We want our own tool balancer: a spring reel that hangs over an assembly bench and takes the weight of a small hand tool on a line. It's for people on screwdriving stations who lift the same tool all day. Tools run from 0.6 to 1.3 kg. From parked height the tool must come down at least 1.3 m, and holding it down at the bench shouldn't take more than about 6 N. Plan on 50,000 a year and a factory cost around €9, assembled.

The stations already have a rail with S-hooks bent from 8 mm rod, and the tools have hanging loops of 2.5 mm wire. Units hang close together in front of a cable tray, so stay within 120 mm wide and 50 mm deep, with everything that sticks out. The rail is light, so I'd like each one at 450 g or less. It has to hang straight, with the tool under the hook.

Operators swap tools, so they need to raise and lower the pull by hand, without tools, with no more than 25 N of hand force. Once set, it mustn't slip, even with oil mist from the air tools on it. The parked height should be adjustable with a screwdriver. People will lean on it, so everything from rail hook to tool hook has to hold a steady pull of five times the heaviest tool.

## Design

**What the bench asks for**

The heaviest tool pulls 1.3 × 9.81 = 12.8 N. I rate the reel for 0.5 to 1.5 kg (4.9 to 14.7 N) and 1.5 m of travel, which leaves room for a heavier bit or a higher rail. Five times the rated load is 73.5 N, above the 64 N asked. For mass I set 430 g in the specification, under the 450 g limit.

**Fitting 1.5 m of rope and its spring into 50 mm**

1. *The spring sits inside the drum.* Beside the drum, it would add a 1.3 mm wall and 7.5 rope turns at 1.1 mm pitch to the depth. That makes 41.1 + 1.3 + 8.3 = 50.7 mm, over the limit.

2. *The drum is a plain cylinder, 86 mm across.* Rope of 1 mm winds at a radius of 43.5 mm, so the stroke takes 1,500 / 273 = 5.5 turns. Two more turns always stay on at full stroke. A cone would even out the pull, but with this spring its radius must grow from 43.5 to about 56 mm. With the same 7 mm from rope to case edge, the case would be 126 mm wide against 120.

3. *The strip is 16 × 0.45 mm and about 4,040 mm long.* Its rate is 2π × 206,000 × 16 × 0.45³ / (12 × 4,040) = 39 N mm a turn.
   - At 1.5 kg the torque is 14.7 × 43.5 = 640 N mm, and the stress 6 × 640 / (16 × 0.45²) = 1,185 MPa.
   - At full stroke it is 855 N mm and 1,580 MPa.
   - The pull rises by 5.5 × 39 / 43.5 = 4.9 N.
   - A shorter strip would be lighter but steeper. The mass comes off the case instead.

**Hanging straight**

4. *A roller brings the rope back to the middle.* If the rope dropped straight off the drum, 43.5 mm to one side, a heavy tool would tilt the case towards asin(43.5 / 58.5) = 48°. The acetal roller has a 20 mm tread, 20 rope diameters. The tread is flat because the rope leaves the drum up to 3 mm to each side of the middle as it unwinds. One of the two case screws is its axle.

5. *The rope leaves through an acetal bush* with a 5 mm bore. Its mouth has a 4 mm radius, over which the rope runs when the operator pulls sideways.

**A setting that stays put in oil mist**

6. *A wrap spring locks the knob.* A ratchet wheel with a pawl needs a toothed part, a pivot and a pawl spring; a worm needs two gears. At €9, one wire spring on a plain hub moulded into the knob wins.
   - The coil's free bore is 1.5 mm under the 32 mm hub. That takes 206,000 × 0.322 × (1/16.05 − 1/16.8) = 184 N mm, which is also its drag when the knob is turned for more pull.
   - The spiral spring drags the hub the other way, which tightens the coil. Over 6.4 turns at a friction of 0.08 (oily), it holds 184 × (e^3.2 − 1), or about 4,300 N mm. With all the rope out the spring gives 640 + 7.5 × 39 = 932 N mm, so the lock holds 4.6 times that. With one turn fewer it would hold 2.7 times, short of the three I want. The coil is close-wound, so the extra turn takes no depth.
   - Pushing the wire loop up to 30° to the right opens the coil, so the knob can be eased back.

7. *The knob is 63 mm across.* At 1.3 kg, with the tool parked, it needs (555 + 184) / 31.5 = 23.5 N at its rim.

**A case that carries the load**

8. *Two drawn trays of 0.8 mm aluminium, EN AW-5754, anodised.* They weigh 58 g. In steel they would weigh 170 g and bring the unit to about 540 g, 90 g over the limit. Both tabs share the hanging hole. A moulded case with 2 mm walls would weigh about as much, and the lock's leg pushes on it day and night with 640 / 20 = 32 N, where plastic would creep. Die casting needs thicker walls and more finishing. The trays share plan and depth, so they can share most of their tooling, which serves the cost.

9. *Gaps smaller than the rope.* Round the top and sides, the drum's flanges run 0.9 mm inside the case wall. Towards the outlet the wall leaves them, but all round they run 0.7 mm from the case's faces, 0.9 mm with end play, so slack 1 mm rope can hardly get down beside them.

10. *The case screws set the width.* Their shoulders are 0.3 mm shorter than the stack, so the nuts clamp the front shell on them and the roller keeps 0.4 mm of end play. The nuts are tightened to 0.5 N m. That gives about 500 / (0.2 × 4) = 625 N, or 60 MPa on the 10.5 mm² of shell over each shoulder; the soft aluminium yields at about 80 MPa.

**From rope to tool**

11. *The rope is 7 × 19 steel with 600 N strength.* Its inner end is a brass barrel that pivots in the drum, so the rope isn't kinked there if it runs right out.

12. *A two-part ball clamped on the rope sets the parked height.* It stops against the bush.

13. *The hook is one flat spring wire, 1.2 × 2 mm*, whose own end is the gate. It opens to about 3 mm.

**Making, at 50,000 a year**

- Shells: blanked, drawn, trimmed, pierced, polished and anodised. The corners have generous radii, and the holes come after drawing.
- Arbor: turned from free-cutting bar, then milled and slotted, and zinc plated.
- Drum, cover, knob and ball halves: moulded in PA6, with draft and thin, cored sections.
- Roller and bush: moulded in acetal, with side cores for their grooves. Sleeve cap: moulded in TPE.
- Case screws: cold headed, threads rolled.
- Spiral spring: hard strip with annealed, hooked ends, wound cold. Release spring, eye guard and hook: formed from wire.
- Bought: rope, barrel end, ferrule, dome nuts and the other screws and nuts.

**Assembly**

1. Thread the guard and rope through the hook's eye, crimp the ferrule and push the cap over it. Clamp on the ball and thread on the bush. Only then swage the barrel end.
2. Put the arbor in the drum, press in the spring from its keeper ring, hook both ends and grease.
3. Seat the barrel end, wind on the rope, and screw on the cover.
4. Put the screws, roller, drum and bush into the rear shell. Fit the front shell and four dome nuts with thread-locking compound, at 0.5 N m.
5. Tuck the release spring's leg into its pocket, swing its loop to the right, push on the knob and fit its screw.
6. Wind the preload and test with weights.

**Check against the brief**

- Tools of 0.6 to 1.3 kg: met by calculation; rated 0.5 to 1.5 kg.
- Travel of 1.3 m: met, 1.5 m.
- Hold-down force of 6 N: missed for the lighter tools. It is 4.9 N over the full stroke as set for 1.5 kg, but an estimated 6.5 N for 1 kg and 10 N for 0.5 kg, where the spring's outer turns still lie on the cup. The strip must be thinner, which costs the reserve above 1.3 kg. Its thickness has to be chosen so that the rope still runs out before the spring is solid, then tested for pull at 0.6 kg and for life at 1.3 kg.
- Width of 120 mm: met, 101 mm. Depth of 50 mm: met, 41.1 mm from case-screw heads to knob screw.
- Mass of 450 g: met without the drum's catch and the knob's stop (below), about 430 g by calculation. The spring alone is 4,040 × 16 × 0.45 mm³ of steel, 228 g; the aluminium shells are 58 g and all the rest about 142 g. That leaves 20 g for the catch and the stop, so the whole must be weighed with them, and the tabs and the lock's slot need load and wear tests.
- 8 mm S-hook: met, 12 mm hole. 2.5 mm loops: met, about 3 mm opening.
- Hanging straight: met. The outlet is below the hanging hole, and its bore lets the rope stray only 2 mm from the middle.
- Hand force of 25 N: to be tested. It is 23.5 N at 1.3 kg with the tool parked, but a coil wound 0.5 mm tighter would add 2 N and miss the limit, so its free bore needs a closer tolerance than that. With the rope pulled out it would be about 30 N, so the pull has to be set with the tool up. At the 1.5 kg rating it is 26 N parked.
- No slip in oil: to be tested. The calculated hold is 184 × (e^3.2 − 1) / 932 = 4.6 times the spring's highest torque.
- Parked height by screwdriver: met, two screws. It can go 200 mm lower before the travel falls under 1.3 m.
- Five times the heaviest tool: to be tested. The hook's bow sees an estimated 950 MPa at 73.5 N; the crimp and the barrel end need pull tests.
- Cost of €9: not costed. Parts and assembly have to be priced at 50,000 a year, with the catch and the stop. The wrap-spring lock, the shared tray shape, headed screws and moulded drum serve it.

Two weak spots stay open. Nothing stops the knob being overwound, so it needs a stop that limits its turns. The spring's life is finite and still to be cycled; how many lifts it must last is a question for you, and the new strip has to be chosen for that number.

The gravest is a third: nothing catches the tool if the spring breaks. The drum needs a catch, whose room, mass and cost are still open; its hold must be tested with a strip nicked beforehand, so that it breaks inside the closed case.

The model that follows has neither the thinner strip, the knob's stop nor the drum's catch yet; they hold up its release.

design.py (build123d, millimetres) builds the pieces and their assembly, and ends with product, the parts list, where each made piece names the folder of its shop programs. Its other words: bodies: what moves as one, the first standing still; joins: how the copies of a body hold; joints: a tree, each at 0 in the pose drawn; holds_by: the pair that keeps a setting, or hand, or load; flexible: thin and springy; stops: copies that meet at the end of a range; couples: gears, screws, belts and cables; springs: their two ends; cables: drawn only; order: each copy with the way it comes from, and how far; show: about six seconds of the product at work; stands: false if it is held, hung or bolted down; mounted: what a wall, door or bench holds; slack: loose by nature, but captive; along: threaded on before the wire is fixed; flexes: a piece that bends as the hinge; in_place: wound, tied or threaded where it sits; limbs: a latch, tab or flap that bends as part of its piece; carries: the load of its use; yearly: how many are made in a year; spec: the ratings, loads, sizes and flows of such a product.

FILE: design.py
"""Tool spring balancer, 0.5 to 1.5 kg, 1.5 m of rope."""
from math import acos, atan2, cos, degrees, hypot, pi, radians, sin, sqrt, tan

from build123d import *


# Heights count from the arbor's axis.
DRAFT, FINE_DRAFT, PLAY = 1, 0.7, 0.2

# Shells
SHEET, DEPTH = 0.8, 11
INSIDE = DEPTH - SHEET
TRAY_R, TRAY_FOOT, TRAY_CORNER, SIDE_ANGLE = 47.5, 72, 5, 21.5
EDGE_R, ROOT_R, FLANGE = 2.8, 1.6, 3
TAB_R, TAB_ANGLE = 68.5, 30
HANG_D, HANG_AT = 12, 58.5
TAB_SCREWS = [(x, 53.5) for x in (-20.5, 20.5)]
CASE_SCREWS = [(x, -58) for x in (-9, 9)]
POCKET_H, POCKET_R, POCKET_SLOPE, POCKET_ROOT, POCKET_TO = 2.5, 2.4, 50, 2, 35
POCKET_MOUTH, WINDOW_W, WINDOW_L = 23, 2, 5.5  # a slot through the pocket's lower end: its cut edges stop the leg

# Screws, ISO metric coarse
M4, M4_PITCH, M4_HOLE, M4_CORE, M3, M3_HOLE = 4, 0.7, 4.5, 3.3, 3, 3.4
TAB_SCREW_L, KNOB_SCREW_L = 6, 8
SHOULDER_HOLE, SQUEEZE, CASE_THREAD, RELIEF_D, RELIEF_L = 6, 0.3, 5.5, 3, 1.4
SHOULDER_D, SHOULDER_L = SHOULDER_HOLE - PLAY, DEPTH + INSIDE - SQUEEZE
CASE_HEAD_D, CASE_HEAD_H, DRIVE_W, DRIVE_DEPTH = 9.5, 2.8, 1.2, 1.4
COVER_SCREW, COVER_SCREW_L, COVER_HEAD, PILOT = 2.2, 9.5, 3.8, 1.85  # ISO 7050 ST2.2
COVER_SINK = 4.4  # ISO 15065 countersink for ST2.2: the heads lie flush, and run clear of the rear shell
COVER_HEAD_H = (COVER_SINK - COVER_SCREW) / 2

# Arbor
JOURNAL_HOLE, BEARING_HOLE, CORE_D, FLATS = 8, 10, 17, 6
JOURNAL_D, BEARING_D = JOURNAL_HOLE - PLAY, BEARING_HOLE - PLAY
END_PLAY, TAIL, ARBOR_CHAMFER = 0.15, 1, 0.4
SLOT_W, SLOT_FLOOR, TAP_DEPTH, DRILL_DEPTH = 0.8, 5, 8, 10.5

# Drum and cover; the gaps round and beside their flanges are narrower than the rope
FLANGE_R, FLANGE_EDGE, DRUM_R, CUP_R, DRUM_W, DRUM_WALL = 45.8, 0.5, 43, 38, 16.4, 1.3
THRUST_D, THRUST_H, REGISTER_H, REGISTER_L = 13, 0.5, 1.5, 8
BOSSES, BOSS_D, BOSS_ANGLE, RIB, LUG_L, LUG_T = 4, 4.6, 30, 1.5, 6.5, 1.8
BOSS_AT = CUP_R + BOSS_D / 2
ANCHOR_ANGLE, RIB_ANGLES = 60, (90, 150, 180, 240, 270, 330)

# Spiral spring, greased, as set for 1.5 kg: 39 N mm a turn, so the pull rises 5 N over the stroke (10 N as set for 0.5 kg)
STRIP_T, STRIP_W, CURL_R = 0.45, 16, 1.25
SPIRAL_TURNS, PRELOAD_TURNS = 27, 16  # 1,180 N/mm2 raised and 1,590 at full stroke; it is solid 4 turns later, after the rope has run out
SPIRAL_FROM, SPIRAL_TO = (CORE_D + STRIP_T) / 2, CUP_R - STRIP_T / 2
CLASP_GRIP = 1  # the first turn is curled so much under the core's diameter, and keeps the leg in its slot
SLOT_X = CURL_R + (SLOT_W - STRIP_T) / 2

# Rope and its eye
STROKE, RATED = 1500, 14.7
ROPE_D, ROPE_TURNS, ROPE_PITCH = 1, 7, 1.1  # whole turns; two stay on the drum at full stroke, and the others lie about its middle
WIND_R = DRUM_R + ROPE_D / 2
STOP_D, STOP_L, FERRULE_D, FERRULE_L, FERRULE_TOP = 3, 6, 4, 5, -99.3  # as pressed
ROPE_START, ROPE_GAP, LEAD_R = DRUM_W - (STOP_L + PLAY) / 2, 1.3, 10
LEAD_Y = sqrt((WIND_R - LEAD_R) ** 2 - (BOSS_AT - LEAD_R) ** 2)
LEG_X = ROPE_D / 2 + 0.02
EYE_R, EYE_SIDE_R, EYE_ANGLE, EYE_BOTTOM = 6.8, 25, 20, -135
GUARD_D, GUARD_WIRE, GUARD_PITCH, GUARD_TOP = 3.8, 0.5, 0.55, -109.3
GUARD_SAG = (GUARD_D - ROPE_D) / 2 - GUARD_WIRE

# Roller: its tread is 20 rope diameters across, and flat so that the rope can follow its lay on the drum
ROLLER_R = 10 * ROPE_D
ROLLER_W, ROLLER_LIP, ROLLER_WALL, ROLLER_NOSE = 2 * INSIDE - SQUEEZE - 2 * PLAY, 1.5, 1.5, 0.3

# Outlet bush
BUSH_W, BUSH_L, BUSH_CORNER, BUSH_H = 15, 17, 3.5, 3.7
NECK_HOLE, GROOVE, BUSH_LIP, BUSH_BORE, FLARE_R = 10, 1.1, 1.5, 5, 4
BUSH_AT, THROAT = -TRAY_FOOT - (GROOVE - SHEET) / 2, FLARE_R - BUSH_H

# Knob; its heights count from the shell's face
KNOB_R, KNOB_RIM, KNOB_TOP, KNOB_WALL, KNOB_EDGE, KNOB_TURN = 31.5, 3.3, 16, 2, 1, -4
FLUTES, FLUTE_R, FLUTE_DEPTH = 10, 9, 2.1
DISC_R, RING_R, STEP, MARK_R = 25, 11.8, 0.3, 19
RECESS_R, RECESS_MOUTH, SEAT = 5.5, 7, 13.8
HUB_R, HUB_WALL, HUB_LEAD, HUB_RIBS, HUB_GAP, SOCKET_PLAY = 16, 1.6, 1, 6, 0.4, 0.3
ARBOR_END = DEPTH + SEAT - KNOB_WALL

# Release spring, as it sits: a wrap-spring ratchet that grips the knob's hub at any angle
WIRE, WIRE_BEND = 1.6, 3.2
LOOP_R, LOOP_TOP, LOOP_BOTTOM, LEVER_H = 6.5, -33.5, -46, 1.3
COIL_TURNS, COIL_PITCH, COIL_FROM, LEG_LEAD, LEVER_LEAD, LEG_TIP, LEVER_DROP = 6.5, 1.64, 2.2, 25, 15, 29, 3.4  # close-wound
COIL_GRIP = 1.5  # its free bore is so much under the hub: 185 N mm of drag forward, 4.5 N to release, 4,300 N mm of hold when oily
RELEASE = 30  # the lever's swing to the right, which lifts the coil 0.22 off the hub
COIL_R = HUB_R + WIRE / 2

# Ball stop and cap
BALL_R, BALL_TURN, BALL_SCREW_X, BALL_SCREW_L, COUNTERBORE, NUT_POCKET = 11.5, 10, 5.5, 16, 6.5, 5.6
BALL_WALL, BALL_SEAT, BALL_GAP, EXIT_D = 2, 4.5, 0.4, 3.2
BALL_AT = BUSH_AT + THROAT - sqrt((BALL_R + FLARE_R) ** 2 - (BUSH_BORE / 2 + FLARE_R) ** 2)
CAP_D, CAP_H, CAP_TAPER, CAP_EDGE, CAP_WALL = 15.2, 13.5, 4, 4.8, 1.3
CAP_GRIP, CAP_BEAD = 0.4, 0.8
CAP_TOP = BALL_AT - BALL_R + 0.1

# Snap hook; its tip is as wide as its wire
HOOK_T, HOOK_W, HOOK_EDGE, HOOK_EYE_R, HOOK_BOW_R, HOOK_TOE_R, HOOK_TIP = 1.2, 2, 0.3, 3, 5, 4.8, 4.5
NECK_X, NECK_R, NECK_ANGLE, BACK_ANGLE, GATE_ANGLE, GATE_SWING = 1.2, 4, 25, 11.5, 7.5, 6.5
HOOK_TOP = EYE_BOTTOM - GUARD_SAG + (GUARD_D + HOOK_T) / 2 + 0.05

UP = (Align.CENTER, Align.CENTER, Align.MIN)
DOWN = (Align.CENTER, Align.CENTER, Align.MAX)
OUTWARD = (Align.MIN, Align.CENTER)


def polar(radius, angle, z=0):
    return Vector(radius * cos(radians(angle)), radius * sin(radians(angle)), z)


def rise(length, angle):
    return length * tan(radians(angle))


def at_height(part, z):
    return part.edges().filter_by(lambda e: all(abs((e @ u).Z - z) < 1e-3 for u in (0, 0.5, 1)))


def turned(points):
    """A body of revolution about z from its corners: (radius, height), or (radius, height, fillet)."""
    with BuildPart() as body:
        with BuildSketch(Plane.XZ) as section:
            Polygon(*[p[:2] for p in points], align=None)
            for radius, height, rounding in (p for p in points if p[2:]):
                fillet(section.vertices().sort_by_distance((radius, height, 0))[0], rounding)
        revolve(axis=Axis.Z)
    return body.part


def round_wire(path, diameter):
    with BuildPart() as wire:
        with BuildSketch(Plane(path @ 0, z_dir=path % 0)):
            Circle(diameter / 2)
        sweep(path=path)
    return wire.part


def flat_wire(path, thickness, width, edge=0):
    """Strip that stands on edge along a path in the XY plane."""
    with BuildPart() as strip:
        with BuildSketch(Plane(path @ 0, x_dir=(0, 0, 1), z_dir=path % 0)) as section:
            Rectangle(width, thickness)
            if edge:
                fillet(section.vertices(), edge)
        sweep(path=path)
    return strip.part


def pear(grow):
    """The tray's plan, grown all round."""
    radius, foot = TRAY_R + grow, TRAY_FOOT + grow
    side = polar(radius, -SIDE_ANGLE)
    heel = side.X - rise(foot + side.Y, SIDE_ANGLE)
    with BuildSketch() as plan:
        with BuildLine():
            ThreePointArc(side, (0, radius), (-side.X, side.Y))
            Polyline((-side.X, side.Y), (-heel, -foot), (heel, -foot), side)
        make_face()
        fillet(plan.vertices().group_by(Axis.Y)[0], TRAY_CORNER + grow)
    return plan.sketch


def shell_outline():
    side = polar(TRAY_R + FLANGE, TAB_ANGLE)
    corner = polar(TAB_R, TAB_ANGLE + degrees(acos((TRAY_R + FLANGE) / TAB_R)))
    with BuildSketch() as outline:
        with BuildLine():
            ThreePointArc(corner, (0, TAB_R), (-corner.X, corner.Y))
            Polyline((-corner.X, corner.Y), (-side.X, side.Y), side, corner)
        make_face()
        fillet(outline.vertices().group_by(Axis.Y)[-1], SHEET)
        add(pear(FLANGE))
    return outline.sketch


def pocket_rib(inset):
    """The raised pocket for the release spring's leg."""
    crown, root, face = POCKET_R - inset, POCKET_ROOT + inset, DEPTH - inset
    fall = POCKET_H - (crown + root) * (1 - cos(radians(POCKET_SLOPE)))
    length = POCKET_TO - POCKET_MOUTH + SHEET
    with BuildSketch(Plane.XZ.offset(-POCKET_TO)) as half:
        with BuildLine():
            top = JernArc((0, face + POCKET_H), (1, 0), crown, -POCKET_SLOPE)
            flank = PolarLine(top @ 1, fall / sin(radians(POCKET_SLOPE)), direction=top % 1)
            toe = JernArc(flank @ 1, flank % 1, root, POCKET_SLOPE)
            Polyline(toe @ 1, ((toe @ 1).X, face - SHEET), (0, face - SHEET), top @ 0)
        make_face()
    with BuildPart() as rib:
        extrude(half.sketch, amount=length, dir=(0, -1, 0))
        mirror(about=Plane.YZ)
        revolve(half.sketch, Axis((0, POCKET_TO, 0), (0, 0, 1)), 180)
        mirror(about=Plane.XZ.offset(length / 2 - POCKET_TO))
    return rib.part


def tray(inset, pocket):
    """All that lies under the drawn sheet's outer face (inset 0) or its inner face (inset SHEET)."""
    with BuildPart() as form:
        with Locations((0, 0, SHEET - inset)):
            Box(4 * TRAY_R, 4 * TRAY_R, 2 * DEPTH - inset, align=DOWN)
        extrude(pear(-inset), amount=DEPTH - inset)
        fillet(at_height(form, DEPTH - inset), EDGE_R - inset)
        fillet(form.faces().filter_by(Plane.XY).sort_by(Axis.Z)[1].inner_wires()[0].edges(), ROOT_R + inset)
        if pocket:
            add(pocket_rib(inset))
    return form.part


def shell_holes(pocket):
    """(place, diameter) of the holes through face and tab."""
    case_hole = M4_HOLE if pocket else SHOULDER_HOLE
    return [((0, 0), JOURNAL_HOLE), ((0, HANG_AT), HANG_D), *[(p, M4_HOLE) for p in TAB_SCREWS], *[(p, case_hole) for p in CASE_SCREWS]]


NOTCH_W, NOTCH_AT = BUSH_W + 2 * PLAY, BUSH_AT + PLAY / 4  # the flange is cut away for the bush


def shell(pocket):
    with BuildPart() as part:
        add(tray(0, pocket))
        add(tray(SHEET, pocket), mode=Mode.SUBTRACT)
        extrude(shell_outline(), amount=2 * DEPTH, mode=Mode.INTERSECT)
        for place, diameter in shell_holes(pocket):
            with Locations(place):
                Cylinder(diameter / 2, 2 * DEPTH, align=UP, mode=Mode.SUBTRACT)
        with BuildSketch(Plane.XZ.offset(TRAY_FOOT - 2 * SHEET)):
            Circle(NECK_HOLE / 2)
        extrude(amount=2 * FLANGE, mode=Mode.SUBTRACT)
        with Locations((0, NOTCH_AT - FLANGE)):
            Box(NOTCH_W, 2 * FLANGE, DEPTH, mode=Mode.SUBTRACT)
        if pocket:
            with BuildSketch():
                with Locations((0, POCKET_MOUTH - WINDOW_L / 2)):
                    RectangleRounded(WINDOW_W, WINDOW_L, SHEET)
            extrude(amount=2 * DEPTH, mode=Mode.SUBTRACT)
    return part.part


def make_front_shell():
    return shell(pocket=True)


def make_rear_shell():
    return shell(pocket=False)


def make_case_screw():
    """The nut springs the shells together until the front one is clamped on the shoulder; one of the two is the roller's axle."""
    with BuildPart() as part:
        Cylinder(CASE_HEAD_D / 2, CASE_HEAD_H, align=UP)
        chamfer(at_height(part, CASE_HEAD_H), 1)
        Cylinder(SHOULDER_D / 2, SHOULDER_L, align=DOWN)
        Cylinder(M4 / 2, SHOULDER_L + CASE_THREAD, align=DOWN)
        chamfer(at_height(part, -SHOULDER_L - CASE_THREAD), 0.5)
        with BuildSketch(Plane.XY.offset(-SHOULDER_L)):  # relief for the thread's run-out
            Circle(SHOULDER_D / 2)
            Circle(RELIEF_D / 2, mode=Mode.SUBTRACT)
        extrude(amount=-RELIEF_L, mode=Mode.SUBTRACT)
        with Locations((0, 0, CASE_HEAD_H)):
            Box(CASE_HEAD_D, DRIVE_W, DRIVE_DEPTH, align=DOWN, mode=Mode.SUBTRACT)
    return part.part


CORE_END, BEARING_END, FLATS_FROM = DRUM_W / 2 - END_PLAY, INSIDE - END_PLAY, DEPTH + HUB_GAP / 2


def make_arbor():
    with BuildPart() as part:
        Cylinder(CORE_D / 2, 2 * CORE_END)
        Cylinder(BEARING_D / 2, 2 * BEARING_END)
        with Locations((0, 0, -DEPTH - TAIL)):
            Cylinder(JOURNAL_D / 2, DEPTH + TAIL + ARBOR_END, align=UP)
        chamfer(at_height(part, ARBOR_END) + at_height(part, -DEPTH - TAIL), ARBOR_CHAMFER)
        with Locations((0, 0, FLATS_FROM)), GridLocations(FLATS + JOURNAL_D, 0, 2, 1):  # flats for the knob
            Box(JOURNAL_D, JOURNAL_D, ARBOR_END, align=UP, mode=Mode.SUBTRACT)
        with Locations((-SLOT_X, SLOT_FLOOR + CORE_D / 2)):  # slot for the spiral spring
            Box(SLOT_W, CORE_D, DRUM_W, mode=Mode.SUBTRACT)
        with Locations((SLOT_W - SLOT_X, CORE_D - SLOT_W)):  # a step in its lip beds the spring's bend
            Box(SLOT_W, CORE_D, DRUM_W, mode=Mode.SUBTRACT)
        with Locations((0, 0, ARBOR_END)):
            Hole(M4 / 2, TAP_DEPTH)
            Hole(M4_CORE / 2, DRILL_DEPTH)
    return part.part


def drum_flange():
    """A flange with its bearing and thrust face; its inner face lies at z = 0."""
    with BuildPart() as part:
        Cylinder(FLANGE_R, DRUM_WALL, align=DOWN)
        chamfer(at_height(part, -DRUM_WALL), FLANGE_EDGE)
        Cylinder(THRUST_D / 2, DRUM_WALL + THRUST_H, align=DOWN)
        Hole(BEARING_HOLE / 2)
    return part.part


def make_drum():
    lean, inner, reach = rise(DRUM_W, FINE_DRAFT), DRUM_R - DRUM_WALL, DRUM_R - CUP_R - DRUM_WALL / 2
    rim = Plane.XY.offset(DRUM_W).rotated((0, 0, ANCHOR_ANGLE))
    bosses = [polar(BOSS_AT, ANCHOR_ANGLE), *PolarLocations(BOSS_AT, BOSSES, BOSS_ANGLE)]
    with BuildPart() as part:
        add(drum_flange())
        add(turned([(inner - lean, 0), (DRUM_R, 0), (DRUM_R - lean, DRUM_W), (inner, DRUM_W)]))
        with BuildSketch():
            with Locations(*bosses):
                Circle(BOSS_D / 2)
            with Locations(*[Rot(0, 0, angle) * Pos(CUP_R, 0) for angle in RIB_ANGLES]):  # ribs and bosses carry the spring's outer turn
                Rectangle(reach, RIB, align=OUTWARD)
            with Locations(Pos(SPIRAL_TO + CURL_R, CURL_R - STRIP_T / 2 - LUG_L) * Rot(0, 0, 90)):  # lug for the spring's outer hook
                SlotOverall(LUG_L, LUG_T, align=OUTWARD)
                with Locations((LUG_T / 2, -reach / 3)):
                    Rectangle(LUG_T, 2 * reach / 3)
        extrude(amount=DRUM_W, taper=FINE_DRAFT)
        with BuildSketch(Plane.XY.offset(DRUM_W)):
            with Locations(*bosses):
                Circle(PILOT / 2)
        extrude(amount=-DRUM_W - DRUM_WALL, taper=FINE_DRAFT, mode=Mode.SUBTRACT)
        with BuildSketch(rim):  # the rope swings in this notch, and leaves it over a rounded end
            with Locations((BOSS_AT - LEAD_R, LEAD_Y)):
                Rectangle(LEAD_R + BOSS_D, LEAD_R / 2, align=Align.MIN)
                Circle(LEAD_R - ROPE_D / 2 - PLAY / 2, mode=Mode.SUBTRACT)
            with Locations((BOSS_AT, LEAD_Y)):
                Rectangle(2 * BOSS_D, LEAD_Y + BOSS_D / 2 + PLAY, align=(Align.CENTER, Align.MAX))
        extrude(amount=ROPE_START - ROPE_GAP / 2 - DRUM_W, taper=FINE_DRAFT, mode=Mode.SUBTRACT)
        with Locations(rim * Pos(BOSS_AT, 0)):  # the end stop pivots in this seat
            Hole((STOP_D + PLAY) / 2, STOP_L + PLAY)
    return part.part


def make_drum_cover():
    register = DRUM_R - DRUM_WALL - PLAY / 4
    with BuildPart() as part:
        add(drum_flange(), rotation=(180, 0, 0))
        with BuildSketch():  # four lips centre it in the drum's wall
            Circle(register)
            Circle(register - DRUM_WALL, mode=Mode.SUBTRACT)
            with PolarLocations(register, BOSSES, (BOSS_ANGLE + ANCHOR_ANGLE) / 2):
                Rectangle(REGISTER_L, REGISTER_L, mode=Mode.INTERSECT)
        extrude(amount=-REGISTER_H)
        with BuildSketch(), PolarLocations(BOSS_AT, 1, ANCHOR_ANGLE):  # seat for the end stop's other half
            Circle(BOSS_D / 2)
            Circle((STOP_D + PLAY) / 2, mode=Mode.SUBTRACT)
        extrude(amount=ROPE_START + ROPE_GAP / 2 - DRUM_W)
        with Locations((0, 0, DRUM_WALL)), PolarLocations(BOSS_AT, BOSSES, BOSS_ANGLE):
            CounterSinkHole((COVER_SCREW + PLAY) / 2, COVER_SINK / 2, counter_sink_angle=90)
    return part.part


def spiral_path():
    """From the leg in the arbor's slot tight round the core, then outward in half circles to the hook round the drum's lug."""
    halves = 2 * SPIRAL_TURNS
    step = (SPIRAL_TO - SPIRAL_FROM) / halves
    with BuildLine() as path:
        leg = Line((CURL_R, SLOT_FLOOR + 0.1), (CURL_R, SPIRAL_FROM - CURL_R))
        arc = JernArc(leg @ 1, leg % 1, CURL_R, 90)
        arc = JernArc(arc @ 1, arc % 1, SPIRAL_FROM, 270)
        for k in range(halves):
            arc = JernArc(arc @ 1, arc % 1, SPIRAL_FROM + (k + 1) * step, 180)
        hook = JernArc(arc @ 1, arc % 1, CURL_R, -180)
        PolarLine(hook @ 1, LUG_L / 2, direction=hook % 1)
    return path.wire()


def make_spiral_spring():
    return flat_wire(spiral_path(), STRIP_T, STRIP_W)


def make_roller():
    half, bore = ROLLER_W / 2, SHOULDER_HOLE / 2
    side, web, lean = half - ROLLER_NOSE, ROLLER_WALL / 2, rise(half, DRAFT)
    hub, rim, lip = bore + ROLLER_WALL, ROLLER_R - ROLLER_WALL, ROLLER_R + ROLLER_LIP
    with BuildPart() as part:
        add(turned([(bore, 0), (ROLLER_R, 0), (ROLLER_R, side - 2, 1), (lip, side - 1), (lip, side), (rim + lean, side),
                    (rim, web, 0.6), (hub + lean, web, 0.6), (hub, half), (bore + rise(half, FINE_DRAFT), half)]))
        mirror(about=Plane.XY)
    return part.part


def make_outlet_bush():
    """Its groove takes the shells' walls. Its mouth is one radius, on which the rope runs when pulled aside and the ball seats."""
    top, bore, neck = GROOVE + BUSH_LIP, BUSH_BORE / 2, (NECK_HOLE - PLAY) / 2
    with BuildPart() as part:
        with BuildSketch():
            RectangleRounded(BUSH_W, BUSH_L, BUSH_CORNER)
        extrude(amount=-BUSH_H, taper=DRAFT)
        fillet(at_height(part, -BUSH_H), 0.5)
        add(turned([(0, 0), (neck, 0), (neck, GROOVE, PLAY), (neck + BUSH_LIP, GROOVE), (neck + BUSH_LIP, top), (0, top)]))
        Hole(bore)
        fillet(at_height(part, -BUSH_H).filter_by(GeomType.CIRCLE).sort_by_distance((0, 0, 0))[0], FLARE_R)
        fillet(at_height(part, top).sort_by(SortBy.LENGTH)[0], BUSH_LIP)
    return part.part


def fluted(inset, top):
    """The knob's drafted, fluted body, from its rim up to top."""
    high = top - KNOB_RIM
    with BuildPart() as body:
        with Locations((0, 0, KNOB_RIM)):
            Cone(KNOB_R - inset, KNOB_R - inset - rise(high, DRAFT), high, align=UP, rotation=(0, 0, 180 / FLUTES))
            with PolarLocations(KNOB_R - FLUTE_DEPTH + FLUTE_R, FLUTES, 180 / FLUTES):
                Cone(FLUTE_R + inset, FLUTE_R + inset + rise(high, DRAFT), high, align=UP, mode=Mode.SUBTRACT)
        fillet(body.edges().filter_by(lambda e: e.bounding_box().size.Z > high / 2), KNOB_WALL + 1 - inset)
        fillet(at_height(body, top), 0.6 if inset else KNOB_EDGE)
    return body.part


def make_knob():
    panel, floor = KNOB_TOP - STEP, SEAT - KNOB_WALL
    under, lean = panel - KNOB_WALL, rise(SEAT, DRAFT)
    boss, ring = JOURNAL_HOLE / 2 + KNOB_WALL, HUB_R - HUB_WALL
    with BuildPart() as part:
        add(fluted(0, KNOB_TOP))
        add(fluted(KNOB_WALL, under), mode=Mode.SUBTRACT)
        hub = [(HUB_R + rise(z - KNOB_RIM, FINE_DRAFT), z) for z in (HUB_GAP + HUB_LEAD, under)]
        add(turned([(ring + rise(under, FINE_DRAFT), HUB_GAP), (HUB_R - rise(HUB_LEAD, 30), HUB_GAP), *hub, (ring, under)]))  # hub, with a lead-in for the coil
        add(turned([(0, HUB_GAP), (boss, HUB_GAP), (boss + lean, floor), (RECESS_R + KNOB_WALL, under), (0, under)]))
        with BuildSketch(Plane.XY.offset(under)):
            with PolarLocations((boss + HUB_R - HUB_WALL / 2) / 2 - 0.25, HUB_RIBS):
                Rectangle(HUB_R - HUB_WALL / 2 - boss + 0.5, RIB)
        extrude(amount=HUB_GAP - under, taper=FINE_DRAFT)
        with BuildSketch(Plane.XY.offset(HUB_GAP)):  # socket for the arbor's flats
            Circle((JOURNAL_D + SOCKET_PLAY) / 2)
            Rectangle(FLATS + SOCKET_PLAY, 2 * JOURNAL_D, mode=Mode.INTERSECT, rotation=-KNOB_TURN)
        extrude(amount=floor - HUB_GAP, taper=FINE_DRAFT, mode=Mode.SUBTRACT)
        Hole(M4_HOLE / 2)
        add(turned([(0, SEAT), (RECESS_R, SEAT), (RECESS_R, KNOB_TOP - 1), (RECESS_MOUTH, KNOB_TOP), (0, KNOB_TOP)]), mode=Mode.SUBTRACT)
        add(turned([(RING_R, KNOB_TOP), (RING_R + STEP, panel), (DISC_R - STEP, panel), (DISC_R, KNOB_TOP)]), mode=Mode.SUBTRACT)
        with BuildSketch(Plane.XY.offset(panel)):  # the way to turn for more pull
            with BuildLine():
                ThreePointArc(*[polar(MARK_R - 1, a) for a in (-76, -50, -20)])
                Polyline(polar(MARK_R - 1, -20), polar(MARK_R + 2.5, -40), polar(MARK_R + 1, -39))
                ThreePointArc(*[polar(MARK_R + 1, a) for a in (-39, -58, -76)])
                Line(polar(MARK_R + 1, -76), polar(MARK_R - 1, -76))
            make_face()
            with Locations((0, -MARK_R)):
                Rectangle(4, 0.8)
                Rectangle(0.8, 4)
        extrude(amount=STEP)
    return part.part


def release_path():
    """From the leg in the pocket up past the hub's lead-in, clockwise round the hub, then under the knob's rim to the loop."""
    turns, knee = COIL_TURNS - (LEG_LEAD + LEVER_LEAD) / 360, KNOB_R - KNOB_WALL - FLUTE_DEPTH - 1
    coil = Helix(COIL_PITCH, turns * COIL_PITCH, COIL_R, lefthand=True).rotate(Axis.Z, 90 - LEG_LEAD).translate((0, 0, COIL_FROM))
    first, last = Vector(0, COIL_R / cos(radians(LEG_LEAD)), WIRE / 2), Vector(0, -COIL_R / cos(radians(LEVER_LEAD)), (coil @ 1).Z)
    bow, high = LOOP_BOTTOM + LOOP_R, LEVER_H + 2 * LOOP_R
    with BuildLine() as path:
        FilletPolyline((0, LEG_TIP, first.Z), first, coil @ 0 - polar(1, -LEG_LEAD), coil @ 0, radius=WIRE_BEND)
        add(coil)
        FilletPolyline(coil @ 1, last, (0, LEVER_DROP - knee, last.Z), (0, -knee, LEVER_H), (0, bow, LEVER_H), radius=WIRE_BEND)
        ThreePointArc((0, bow, LEVER_H), (0, LOOP_BOTTOM, LEVER_H + LOOP_R), (0, bow, high))
        FilletPolyline((0, bow, high), (0, LOOP_TOP, high), (0, LOOP_TOP, LEVER_H + WIRE), radius=WIRE_BEND)
    return path.wire()


def make_release_spring():
    return round_wire(release_path(), WIRE)


def make_ball_half():
    """The groove is shallower than half the rope, so the screws squeeze the rope before the halves meet."""
    split_at, boss = BALL_GAP / 2, COUNTERBORE / 2 + 1.3
    with BuildPart() as hollow:
        Sphere(BALL_R - BALL_WALL)
        with GridLocations(2 * BALL_SCREW_X, 0, 2, 1):
            Cone(boss, boss + rise(BALL_R, DRAFT), BALL_R, align=UP, mode=Mode.SUBTRACT)
        with BuildSketch(Plane.XY.offset(BALL_R)):  # web that grips the rope
            Rectangle(BALL_R, 2 * BALL_WALL)
        extrude(amount=-BALL_R, taper=DRAFT, mode=Mode.SUBTRACT)
    with BuildPart() as part:
        Sphere(BALL_R)
        add(hollow.part, mode=Mode.SUBTRACT)
        split(bisect_by=Plane.XY.offset(split_at))
        Cylinder(ROPE_D / 2 - 0.04, 3 * BALL_R, rotation=(90, 0, 0), mode=Mode.SUBTRACT)
        with Locations((0, -BALL_R)):
            Cylinder(EXIT_D / 2, 3 * BALL_WALL, rotation=(90, 0, 0), mode=Mode.SUBTRACT)
        with GridLocations(2 * BALL_SCREW_X, 0, 2, 1):
            Hole(M3_HOLE / 2)
        with BuildSketch(Plane.XY.offset(BALL_SEAT)):
            with Locations((-BALL_SCREW_X, 0)):
                RegularPolygon(NUT_POCKET / 2, 6, major_radius=False, rotation=30)
        extrude(amount=M3, mode=Mode.SUBTRACT)
        with Locations((BALL_SCREW_X, 0, BALL_SEAT), (-BALL_SCREW_X, 0, BALL_SEAT + 0.8 * M3)):
            Cone(COUNTERBORE / 2, COUNTERBORE / 2 + rise(BALL_R, DRAFT), BALL_R, align=UP, mode=Mode.SUBTRACT)
    return part.part


def make_sleeve_cap():
    """Its inner collar grips the ferrule and closes under it with a bead; its skirt covers the guard's ends."""
    seat, grip, mouth = FERRULE_TOP - CAP_TOP, (FERRULE_D - CAP_GRIP) / 2, CAP_D / 2 - CAP_WALL
    collar, root, end = grip + CAP_WALL, seat - CAP_WALL, seat - FERRULE_L
    with BuildPart() as part:
        Cone(CAP_D / 2, CAP_D / 2 - rise(CAP_H, CAP_TAPER), CAP_H, align=DOWN)
        fillet(at_height(part, 0), CAP_EDGE)
        add(turned([(0, 0), (EXIT_D / 2, 0), (EXIT_D / 2, seat), (grip, seat), (grip, end), (EXIT_D / 2, end - CAP_BEAD / 2), (grip, end - CAP_BEAD),
                    (collar, end - CAP_BEAD), (collar + 0.1, root), (mouth - 1.3, root), (mouth, -CAP_H), (0, -CAP_H)]), mode=Mode.SUBTRACT)
    return part.part


def eye_path(top):
    """The rope's eye, from its left leg at that height round to its right leg."""
    side = EYE_SIDE_R * (1 - cos(radians(EYE_ANGLE)))
    fork = FERRULE_TOP - FERRULE_L - 1
    start = Vector(-LEG_X - rise(fork - top, EYE_ANGLE), top)
    with BuildLine() as path:
        leg = PolarLine(start, (EYE_R - side + start.X) / sin(radians(EYE_ANGLE)), -90 - EYE_ANGLE)
        hip = JernArc(leg @ 1, leg % 1, EYE_SIDE_R, EYE_ANGLE)
        flank = Line(hip @ 1, (-EYE_R, EYE_BOTTOM + EYE_R))
        JernArc(flank @ 1, flank % 1, EYE_R, 90)
        mirror(about=Plane.YZ)
    return path.wire()


def make_eye_guard():
    path = eye_path(GUARD_TOP)
    with BuildPart() as part:
        with BuildSketch(Plane(path @ 0, z_dir=path % 0)):
            Circle(GUARD_D / 2)
            Circle(GUARD_D / 2 - GUARD_WIRE, mode=Mode.SUBTRACT)
        sweep(path=path)
    return part.part


def hook_path():
    """From the gate's end over the eye, down the back and round the bow to the tip that the gate springs against."""
    slant = (HOOK_EYE_R * cos(radians(NECK_ANGLE)) - NECK_X - NECK_R * (1 - cos(radians(NECK_ANGLE)))) / sin(radians(NECK_ANGLE))
    with BuildLine() as path:
        for way, angle, reach in ((-1, GATE_ANGLE, HOOK_TOE_R - HOOK_T - PLAY / 2), (1, BACK_ANGLE, HOOK_BOW_R * cos(radians(BACK_ANGLE)))):
            eye = JernArc((0, 0), (way, 0), HOOK_EYE_R, -way * (90 + NECK_ANGLE))
            throat = PolarLine(eye @ 1, slant, direction=eye % 1)
            neck = JernArc(throat @ 1, throat % 1, NECK_R, way * (NECK_ANGLE + angle))
            leg = PolarLine(neck @ 1, (reach - abs((neck @ 1).X)) / sin(radians(angle)), direction=neck % 1)
        heel = JernArc(leg @ 1, leg % 1, HOOK_BOW_R, -90 - BACK_ANGLE)
        toe = JernArc(heel @ 1, heel % 1, HOOK_TOE_R, -90)
        PolarLine(toe @ 1, HOOK_TIP, 90)
    return path.wire()


def make_snap_hook():
    return flat_wire(hook_path(), HOOK_T, HOOK_W, HOOK_EDGE)


HOOK_L = HOOK_T / 2 - hook_path().bounding_box().min.Y
HEIGHT = HOOK_L - HOOK_TOP  # of the arbor above the hook's lowest point

# The rope runs from the drum's right side over the roller, and drops through the bush.
ROLLER_X, ROLLER_Z = CASE_SCREWS[1]
BEND_R = ROLLER_R + ROPE_D / 2
LEAVE_ANGLE = degrees(atan2(ROLLER_Z, ROLLER_X) + acos((WIND_R + BEND_R) / hypot(ROLLER_X, ROLLER_Z)))
WOUND = ROPE_TURNS + (180 - LEAVE_ANGLE - ANCHOR_ANGLE) / 360


def make_rope_turns():
    """The rope's length on the drum, from its end stop."""
    lead = degrees(atan2(LEAD_Y, BOSS_AT - LEAD_R)) + 1
    high = (WOUND - lead / 360) * ROPE_PITCH
    coil = Helix(ROPE_PITCH, high, WIND_R).mirror(Plane.XY).rotate(Axis.Z, lead)
    corner = coil @ 0 - (coil % 0) * (((coil @ 0).X - BOSS_AT) / (coil % 0).X)
    with BuildLine() as path:
        FilletPolyline((BOSS_AT, -STOP_D / 2, corner.Z), corner, coil @ 0, radius=LEAD_R)
        add(coil)
    return round_wire(path.wire(), ROPE_D).translate((0, 0, ROPE_START - corner.Z))


def make_end_stop():
    """A barrel across the rope's end: it turns in its seat as the rope runs out, so the rope is not bent there."""
    with BuildPart() as part:
        Cylinder(STOP_D / 2, STOP_L)
        Cylinder(ROPE_D / 2, STOP_L, rotation=(90, 0, 0), mode=Mode.SUBTRACT)
    return part.part


def make_rope_end():
    """The rope's length below the case: through the ball, round the eye and back into the ferrule."""
    eye, fork = eye_path(GUARD_TOP), FERRULE_TOP - FERRULE_L - 1
    with BuildLine() as path:
        FilletPolyline((0, -TRAY_FOOT), (0, BALL_AT - BALL_R / 2), (-LEG_X, FERRULE_TOP + 1), (-LEG_X, fork), eye @ 0, radius=2 * ROPE_D)
        add(eye)
        FilletPolyline(eye @ 1, (LEG_X, fork), (LEG_X, FERRULE_TOP), radius=2 * ROPE_D)
    return round_wire(path.wire(), ROPE_D)


def make_ferrule():
    with BuildPart() as part:
        Cylinder(FERRULE_D / 2, FERRULE_L, align=DOWN)
        with GridLocations(2 * LEG_X, 0, 2, 1):
            Hole(ROPE_D / 2)
    return part.part


def cross_screw(d, length, head_d, head_h, rim, top_d):
    """A screw with a domed head and a cross recess."""
    with BuildPart() as part:
        with BuildSketch(Plane.XZ):
            with BuildLine():
                Polyline((top_d / 2, head_h), (0, head_h), (0, -length), (0.38 * d, -length), (d / 2, 0.12 * d - length), (d / 2, 0), (head_d / 2, 0), (head_d / 2, rim))
                SagittaArc((top_d / 2, head_h), (head_d / 2, rim), 0.08 * d)
            make_face()
        revolve(axis=Axis.Z)
        with Locations((0, 0, head_h)):
            for turn in (0, 90):
                Box(d, d / 5, head_h / 2, align=DOWN, rotation=(0, 0, turn), mode=Mode.SUBTRACT)
    return part.part


def make_cover_screw():
    radius = COVER_SCREW / 2
    with BuildPart() as part:
        add(turned([(0, 0), (COVER_HEAD / 2, 0), (COVER_HEAD / 2, (COVER_HEAD - COVER_SINK) / 2), (radius, -COVER_HEAD_H),
                    (radius, 1.5 - COVER_SCREW_L), (0.2, -COVER_SCREW_L), (0, -COVER_SCREW_L)]))
        for turn in (0, 90):
            Box(1.8, 0.4, 0.7, align=DOWN, rotation=(0, 0, turn), mode=Mode.SUBTRACT)
    return part.part


def nut(d, flats, dome=0):
    """A hexagon nut, with a dome of that diameter if it has one."""
    high, edge = 0.8 * d, flats / 2
    with BuildPart() as part:
        with BuildSketch():
            RegularPolygon(edge, 6, major_radius=False)
        extrude(amount=high)
        add(turned([(0, 0), (edge, 0), (1.2 * edge, 0.16 * edge), (1.2 * edge, high - 0.16 * edge), (edge, high), (0, high)]), mode=Mode.INTERSECT)
        if dome:
            Cylinder(dome / 2, 2 * d - dome / 2, align=UP)
            with Locations((0, 0, 2 * d - dome / 2)):
                Sphere(dome / 2)
        Cylinder(d / 2, 1.4 * d, align=UP, mode=Mode.SUBTRACT)
    return part.part


if __name__ == "__main__":
    AXIS, FLIP = Pos(0, 0, HEIGHT), Rot(0, 180, 0)
    FRONT = AXIS * Rot(90, 0, 0)
    REAR, FACE = FRONT * FLIP, FRONT * Pos(0, 0, DEPTH)
    DRUM = REAR * Pos(0, 0, -DRUM_W / 2)
    ANCHOR = DRUM * Rot(0, 0, ANCHOR_ANGLE)
    BALL = AXIS * Pos(0, 0, BALL_AT) * Rot(0, 0, BALL_TURN) * Rot(90, 0, 0)
    HALVES = [BALL, BALL * FLIP]
    case_screw, cover_screw, ball_half = make_case_screw(), make_cover_screw(), make_ball_half()
    dome_nut, ball_nut = nut(M4, 7, dome=6.5), nut(M3, 5.5)
    tab_screw, ball_screw = cross_screw(M4, TAB_SCREW_L, 8, 3.1, 1.3, 4.9), cross_screw(M3, BALL_SCREW_L, 5.6, 2.4, 1, 3.2)
    assembly = Compound(children=[
        REAR * make_rear_shell(),  # Rear shell-1
        FRONT * make_front_shell(),  # Front shell-1
        *[REAR * Pos(*p, DEPTH) * case_screw for p in CASE_SCREWS],  # Case screw
        *[REAR * Pos(*p, SHEET) * tab_screw for p in TAB_SCREWS],  # Tab screw
        *[FACE * Pos(*p) * dome_nut for p in CASE_SCREWS],  # Dome nut
        *[FRONT * Pos(*p, SHEET) * dome_nut for p in TAB_SCREWS],  # Dome nut
        AXIS * Pos(0, 0, BUSH_AT) * make_outlet_bush(),  # Outlet bush-1
        FRONT * Pos(ROLLER_X, ROLLER_Z) * make_roller(),  # Roller-1
        FRONT * make_arbor(),  # Arbor-1
        DRUM * make_drum(),  # Drum-1
        DRUM * Pos(0, 0, DRUM_W) * make_drum_cover(),  # Drum cover-1
        *[DRUM * Pos(0, 0, DRUM_W + DRUM_WALL) * p * cover_screw for p in PolarLocations(BOSS_AT, BOSSES, BOSS_ANGLE)],  # Cover screw
        REAR * make_spiral_spring(),  # Spiral spring-1
        ANCHOR * make_rope_turns(),  # Rope turns-1
        ANCHOR * Pos(BOSS_AT, 0, ROPE_START) * make_end_stop(),  # End stop-1
        FACE * make_release_spring(),  # Release spring-1
        FACE * Rot(0, 0, KNOB_TURN) * make_knob(),  # Knob-1
        FACE * Pos(0, 0, SEAT) * Rot(0, 0, 30) * cross_screw(M4, KNOB_SCREW_L, 9.4, 2.5, 0.6, 2),  # Knob screw-1
        FRONT * make_rope_end(),  # Rope end-1
        *[half * ball_half for half in HALVES],  # Ball half
        *[half * Pos(BALL_SCREW_X, 0, BALL_SEAT) * ball_screw for half in HALVES],  # Ball screw
        *[half * Pos(-BALL_SCREW_X, 0, BALL_SEAT) * Rot(0, 0, 30) * ball_nut for half in HALVES],  # Ball nut
        AXIS * Pos(0, 0, FERRULE_TOP) * make_ferrule(),  # Ferrule-1
        AXIS * Pos(0, 0, CAP_TOP) * make_sleeve_cap(),  # Sleeve cap-1
        FRONT * Pos(0, -GUARD_SAG) * make_eye_guard(),  # Eye guard-1
        AXIS * Pos(0, 0, HOOK_TOP) * Rot(0, 0, -90) * Rot(90, 0, 0) * make_snap_hook(),  # Snap hook-1
    ])


def copies(name, count):
    return [f"{name}-{k + 1}" for k in range(count)]


def point(x, y, z):
    return [x, y, HEIGHT + z]


def put(names, way, travel=40):
    return {"put": names, "from": way, "travel": travel}


TO_FRONT, TO_REAR, DOWNWARD = [0, -1, 0], [0, 1, 0], [0, 0, -1]
BALL_FRONT, BALL_REAR = list(polar(1, BALL_TURN - 90)), list(polar(1, BALL_TURN + 90))
ROPE_RATIO, OUTLET = pi * WIND_R / 180, point(0, 0, BUSH_AT + GROOVE + BUSH_LIP)
LEAVE, ON_ROLLER = polar(WIND_R, LEAVE_ANGLE), Vector(ROLLER_X, ROLLER_Z) - polar(BEND_R, LEAVE_ANGLE)
LEAVE_Y, RUN = ROPE_START - WOUND * ROPE_PITCH - DRUM_W / 2, polar(1, LEAVE_ANGLE - 90)

product = {
    "name": "Tool spring balancer, 0.5 to 1.5 kg",
    "yearly": 50000,
    "pieces": {
        "Front shell": {"folder": "front_shell", "material": "aluminium EN AW-5754", "finish": "aluminium"},
        "Rear shell": {"folder": "rear_shell", "material": "aluminium EN AW-5754", "finish": "aluminium"},
        "Case screw": {"folder": "case_screw", "material": "cold-heading steel C10C", "finish": "nickel",
                       "threads": [{"male": True, "d": M4, "pitch": M4_PITCH, "from": [0, 0, -SHOULDER_L - RELIEF_L], "to": [0, 0, -SHOULDER_L - CASE_THREAD]}]},
        "Arbor": {"folder": "arbor", "material": "free-cutting steel 11SMnPb30", "finish": "zinc steel"},
        "Drum": {"folder": "drum", "material": "PA6", "finish": "#e8e4d4 plastic"},
        "Drum cover": {"folder": "drum_cover", "material": "PA6", "finish": "#e8e4d4 plastic"},
        "Spiral spring": {"folder": "spiral_spring", "material": "spring steel", "finish": "steel", "flexible": True},
        "Roller": {"folder": "roller", "material": "acetal (POM)", "finish": "#ece8d8 plastic"},
        "Outlet bush": {"folder": "outlet_bush", "material": "acetal (POM)", "finish": "#ece8d8 plastic"},
        "Knob": {"folder": "knob", "material": "PA6", "finish": "#24272b plastic"},
        "Release spring": {"folder": "release_spring", "material": "spring steel", "finish": "nickel", "flexible": True},
        "Ball half": {"folder": "ball_half", "material": "PA6", "finish": "#2b3036 plastic"},
        "Sleeve cap": {"folder": "sleeve_cap", "material": "TPE", "finish": "#2b3036 plastic"},
        "Eye guard": {"folder": "eye_guard", "material": "stainless steel 304", "finish": "stainless steel", "flexible": True},
        "Snap hook": {"folder": "snap_hook", "material": "spring steel", "finish": "nickel"},
        "Rope turns": {"bought": "steel wire rope 1 mm 7x19, 600 N, length on the drum", "material": "steel", "finish": "zinc steel", "grams": 9, "flexible": True},
        "Rope end": {"bought": "steel wire rope 1 mm 7x19, 600 N, eye end", "material": "steel", "finish": "zinc steel", "grams": 0.4, "flexible": True},
        "End stop": {"bought": f"swaged barrel end {STOP_D} x {STOP_L} for 1 mm wire rope", "material": "brass", "finish": "brass"},
        "Ferrule": {"bought": "aluminium ferrule for 1 mm wire rope", "material": "aluminium", "finish": "aluminium"},
        # The dome nuts and the knob screw are set with thread-locking compound
        "Tab screw": {"bought": f"ISO7045 M4x{TAB_SCREW_L}"},
        "Dome nut": {"bought": "DIN1587 M4", "finish": "nickel"},
        "Ball screw": {"bought": f"ISO7045 M3x{BALL_SCREW_L}"},
        "Ball nut": {"bought": "ISO4032 M3"},
        "Knob screw": {"bought": f"truss head screw JIS B1111 M4x{KNOB_SCREW_L}", "material": "steel", "finish": "chrome",
                       "threads": [{"male": True, "d": M4, "pitch": M4_PITCH, "from": [0, 0, 0], "to": [0, 0, -KNOB_SCREW_L]}]},
        "Cover screw": {"bought": "countersunk tapping screw ISO 7050 ST2.2x9.5", "material": "steel", "finish": "zinc steel",
                        "threads": [{"male": True, "d": COVER_SCREW, "pitch": -0.8, "from": [0, 0, -COVER_HEAD_H], "to": [0, 0, -COVER_SCREW_L]}]},
    },
    "bodies": {
        "case": ["Rear shell-1"],
        "arbor": ["Arbor-1", "Knob-1", "Knob screw-1"],
        "drum": ["Drum-1", "Drum cover-1", *copies("Cover screw", BOSSES), "Rope turns-1", "End stop-1"],
        "roller": ["Roller-1"],
        "hook": ["Rope end-1", *copies("Ball half", 2), *copies("Ball screw", 2), *copies("Ball nut", 2), "Ferrule-1", "Sleeve cap-1", "Eye guard-1"],
        "snap": ["Snap hook-1"],
        "lever": ["Release spring-1"],
    },
    "joins": [
        ["Rope turns-1", "Drum-1", "tie"],  # wound on, and held by its end stop between drum and cover
        ["End stop-1", "Rope turns-1", "crimp"],
        ["Ball half-1", "Rope end-1", "clamp"], ["Ball half-2", "Rope end-1", "clamp"],
        ["Ferrule-1", "Rope end-1", "crimp"], ["Sleeve cap-1", "Ferrule-1", "press"],
        ["Eye guard-1", "Rope end-1", "tie"],  # threaded loose on the eye, and captive once that is crimped
    ],
    "joints": [
        # Free anticlockwise, and clockwise only while the release is pushed; 5.5 turns span the load range
        {"name": "tension", "type": "hinge", "on": "case", "moves": "arbor", "at": point(0, 0, 0), "axis": TO_FRONT, "holds_by": ["Release spring-1", "Knob-1"]},
        {"name": "reel", "type": "hinge", "on": "case", "moves": "drum", "at": point(0, 0, 0), "axis": TO_REAR, "range": [0, STROKE / ROPE_RATIO]},
        # An idler that the rope turns by friction
        {"name": "roll", "type": "hinge", "on": "case", "moves": "roller", "at": point(ROLLER_X, 0, ROLLER_Z), "axis": TO_FRONT},
        {"name": "pull", "type": "cord", "on": "case", "moves": "hook", "at": OUTLET, "axis": DOWNWARD, "range": [0, STROKE]},
        # The hook hangs loose in the eye
        {"name": "swing", "type": "ball", "on": "hook", "moves": "snap", "at": point(0, 0, HOOK_TOP - HOOK_EYE_R), "axis": DOWNWARD, "slack": True},
        # The loop swings and the coil unwinds, while the leg stays in its slot
        {"name": "release", "type": "hinge", "on": "case", "moves": "lever", "at": point(0, 0, 0), "axis": TO_FRONT, "range": [0, RELEASE], "flexes": "Release spring-1"},
    ],
    "couples": [{"follows": "pull", "drive": "reel", "ratio": ROPE_RATIO, "drum": "Drum-1"}],
    "stops": [{"joint": "pull", "at": 0, "between": ["Ball half-1", "Outlet bush-1"]}],
    # The gate turns about the eye's top; the hook's back bends with it and takes half of its travel
    "limbs": [{"name": "gate", "of": "Snap hook-1", "box": [[HOOK_T / 2 - HOOK_TOE_R + PLAY / 4, HOOK_BOW_R - HOOK_L + 1, -HOOK_W], [0, HOOK_T, HOOK_W]],
               "at": point(0, 0, HOOK_TOP), "axis": [-1, 0, 0], "range": [0, GATE_SWING]}],
    "springs": [{"copy": "Spiral spring-1", "from": ["arbor", point(-CURL_R, 0, SLOT_FLOOR + 1)], "to": ["drum", point(-SPIRAL_TO - 2 * CURL_R, 0, 0)]}],
    "cables": [{"d": ROPE_D, "finish": "zinc steel", "through": [
        ["case", point(LEAVE.X, LEAVE_Y, LEAVE.Y), [RUN.X, 0, RUN.Y]], ["case", point(ON_ROLLER.X, LEAVE_Y / 2, ON_ROLLER.Y), [RUN.X, 0, RUN.Y]],
        ["case", point(ROLLER_X - BEND_R, LEAVE_Y / 3, ROLLER_Z), DOWNWARD], ["case", OUTLET, DOWNWARD]]},
        {"d": ROPE_D, "finish": "zinc steel", "through": [["case", OUTLET, DOWNWARD], ["hook", point(0, 0, -TRAY_FOOT - BUSH_LIP), DOWNWARD]]}],
    # The spiral is pressed into the drum out of its keeper ring, and wound last by the knob
    "order": [
        {"group": "eye", "steps": [
            {"put": ["Snap hook-1"]},
            {"put": ["Eye guard-1"], "in_place": "threaded"},
            {"put": ["Rope end-1"], "in_place": "threaded"},
            put(["Ferrule-1"], [0, 0, 1]),
            {"put": ["Sleeve cap-1"], "along": "Rope end-1"},
            put(["Ball half-1"], BALL_FRONT), put(["Ball half-2"], BALL_REAR),
            put(["Ball nut-1"], BALL_FRONT), put(["Ball nut-2"], BALL_REAR),
            put(["Ball screw-1"], BALL_FRONT), put(["Ball screw-2"], BALL_REAR),
            put(["Outlet bush-1"], [0, 0, 1])]},  # threaded on before the end stop is swaged
        {"group": "reel", "steps": [
            {"put": ["Drum-1"]},
            put(["Arbor-1"], TO_REAR), put(["Spiral spring-1"], TO_REAR), put(["End stop-1"], TO_REAR),
            {"put": ["Rope turns-1"], "in_place": "wound"},
            put(["Drum cover-1"], TO_REAR), put(copies("Cover screw", BOSSES), TO_REAR)]},
        {"put": ["Rear shell-1"]},
        put(copies("Case screw", 2), TO_REAR), put(copies("Tab screw", 2), TO_REAR),
        put(["Roller-1"], TO_FRONT), put(["@reel"], TO_FRONT), put(["@eye"], TO_FRONT),
        put(["Front shell-1"], TO_FRONT), put(copies("Dome nut", 4), TO_FRONT),
        {"put": ["Release spring-1"], "path": [[0, 0, POCKET_MOUTH - LEG_TIP - PLAY], [0, -40, 0]]},
        put(["Knob-1"], TO_FRONT),  # while the loop is swung to the right to open the coil
        put(["Knob screw-1"], TO_FRONT),
    ],
    "show": [
        {"move": {"tension": 360}, "seconds": 1.2},
        {"move": {"reel": 300, "roll": 300 * WIND_R / BEND_R}, "seconds": 1.3},
        {"move": {"reel": 0, "roll": 0}, "seconds": 1.1},
        {"move": {"release": RELEASE}, "seconds": 0.6},
        {"move": {"tension": 0}, "seconds": 1.2},
        {"move": {"release": 0}, "seconds": 0.5},
    ],
    "carries": [{"on": ["Snap hook-1"], "newtons": RATED}],
    "stands": False,
    "mounted": ["Rear shell-1", "Front shell-1"],  # it hangs free by the hole in both tabs
    "spec": {"size": [100, 40, 235], "grams": 430,
             "mates": [["Front shell-1", f"hanging hole {HANG_D}", point(0, -SHEET, HANG_AT), TO_FRONT], ["Snap hook-1", "tool hook"]],
             "work": [{"drive": "reel", "by": "spring", "out": "pull", "travel": STROKE, "newtons": RATED}],
             "loads": [{"on": "Snap hook-1", "newtons": 5 * RATED, "way": DOWNWARD}, {"joint": "tension", "newton_metres": 0.93}]},
}
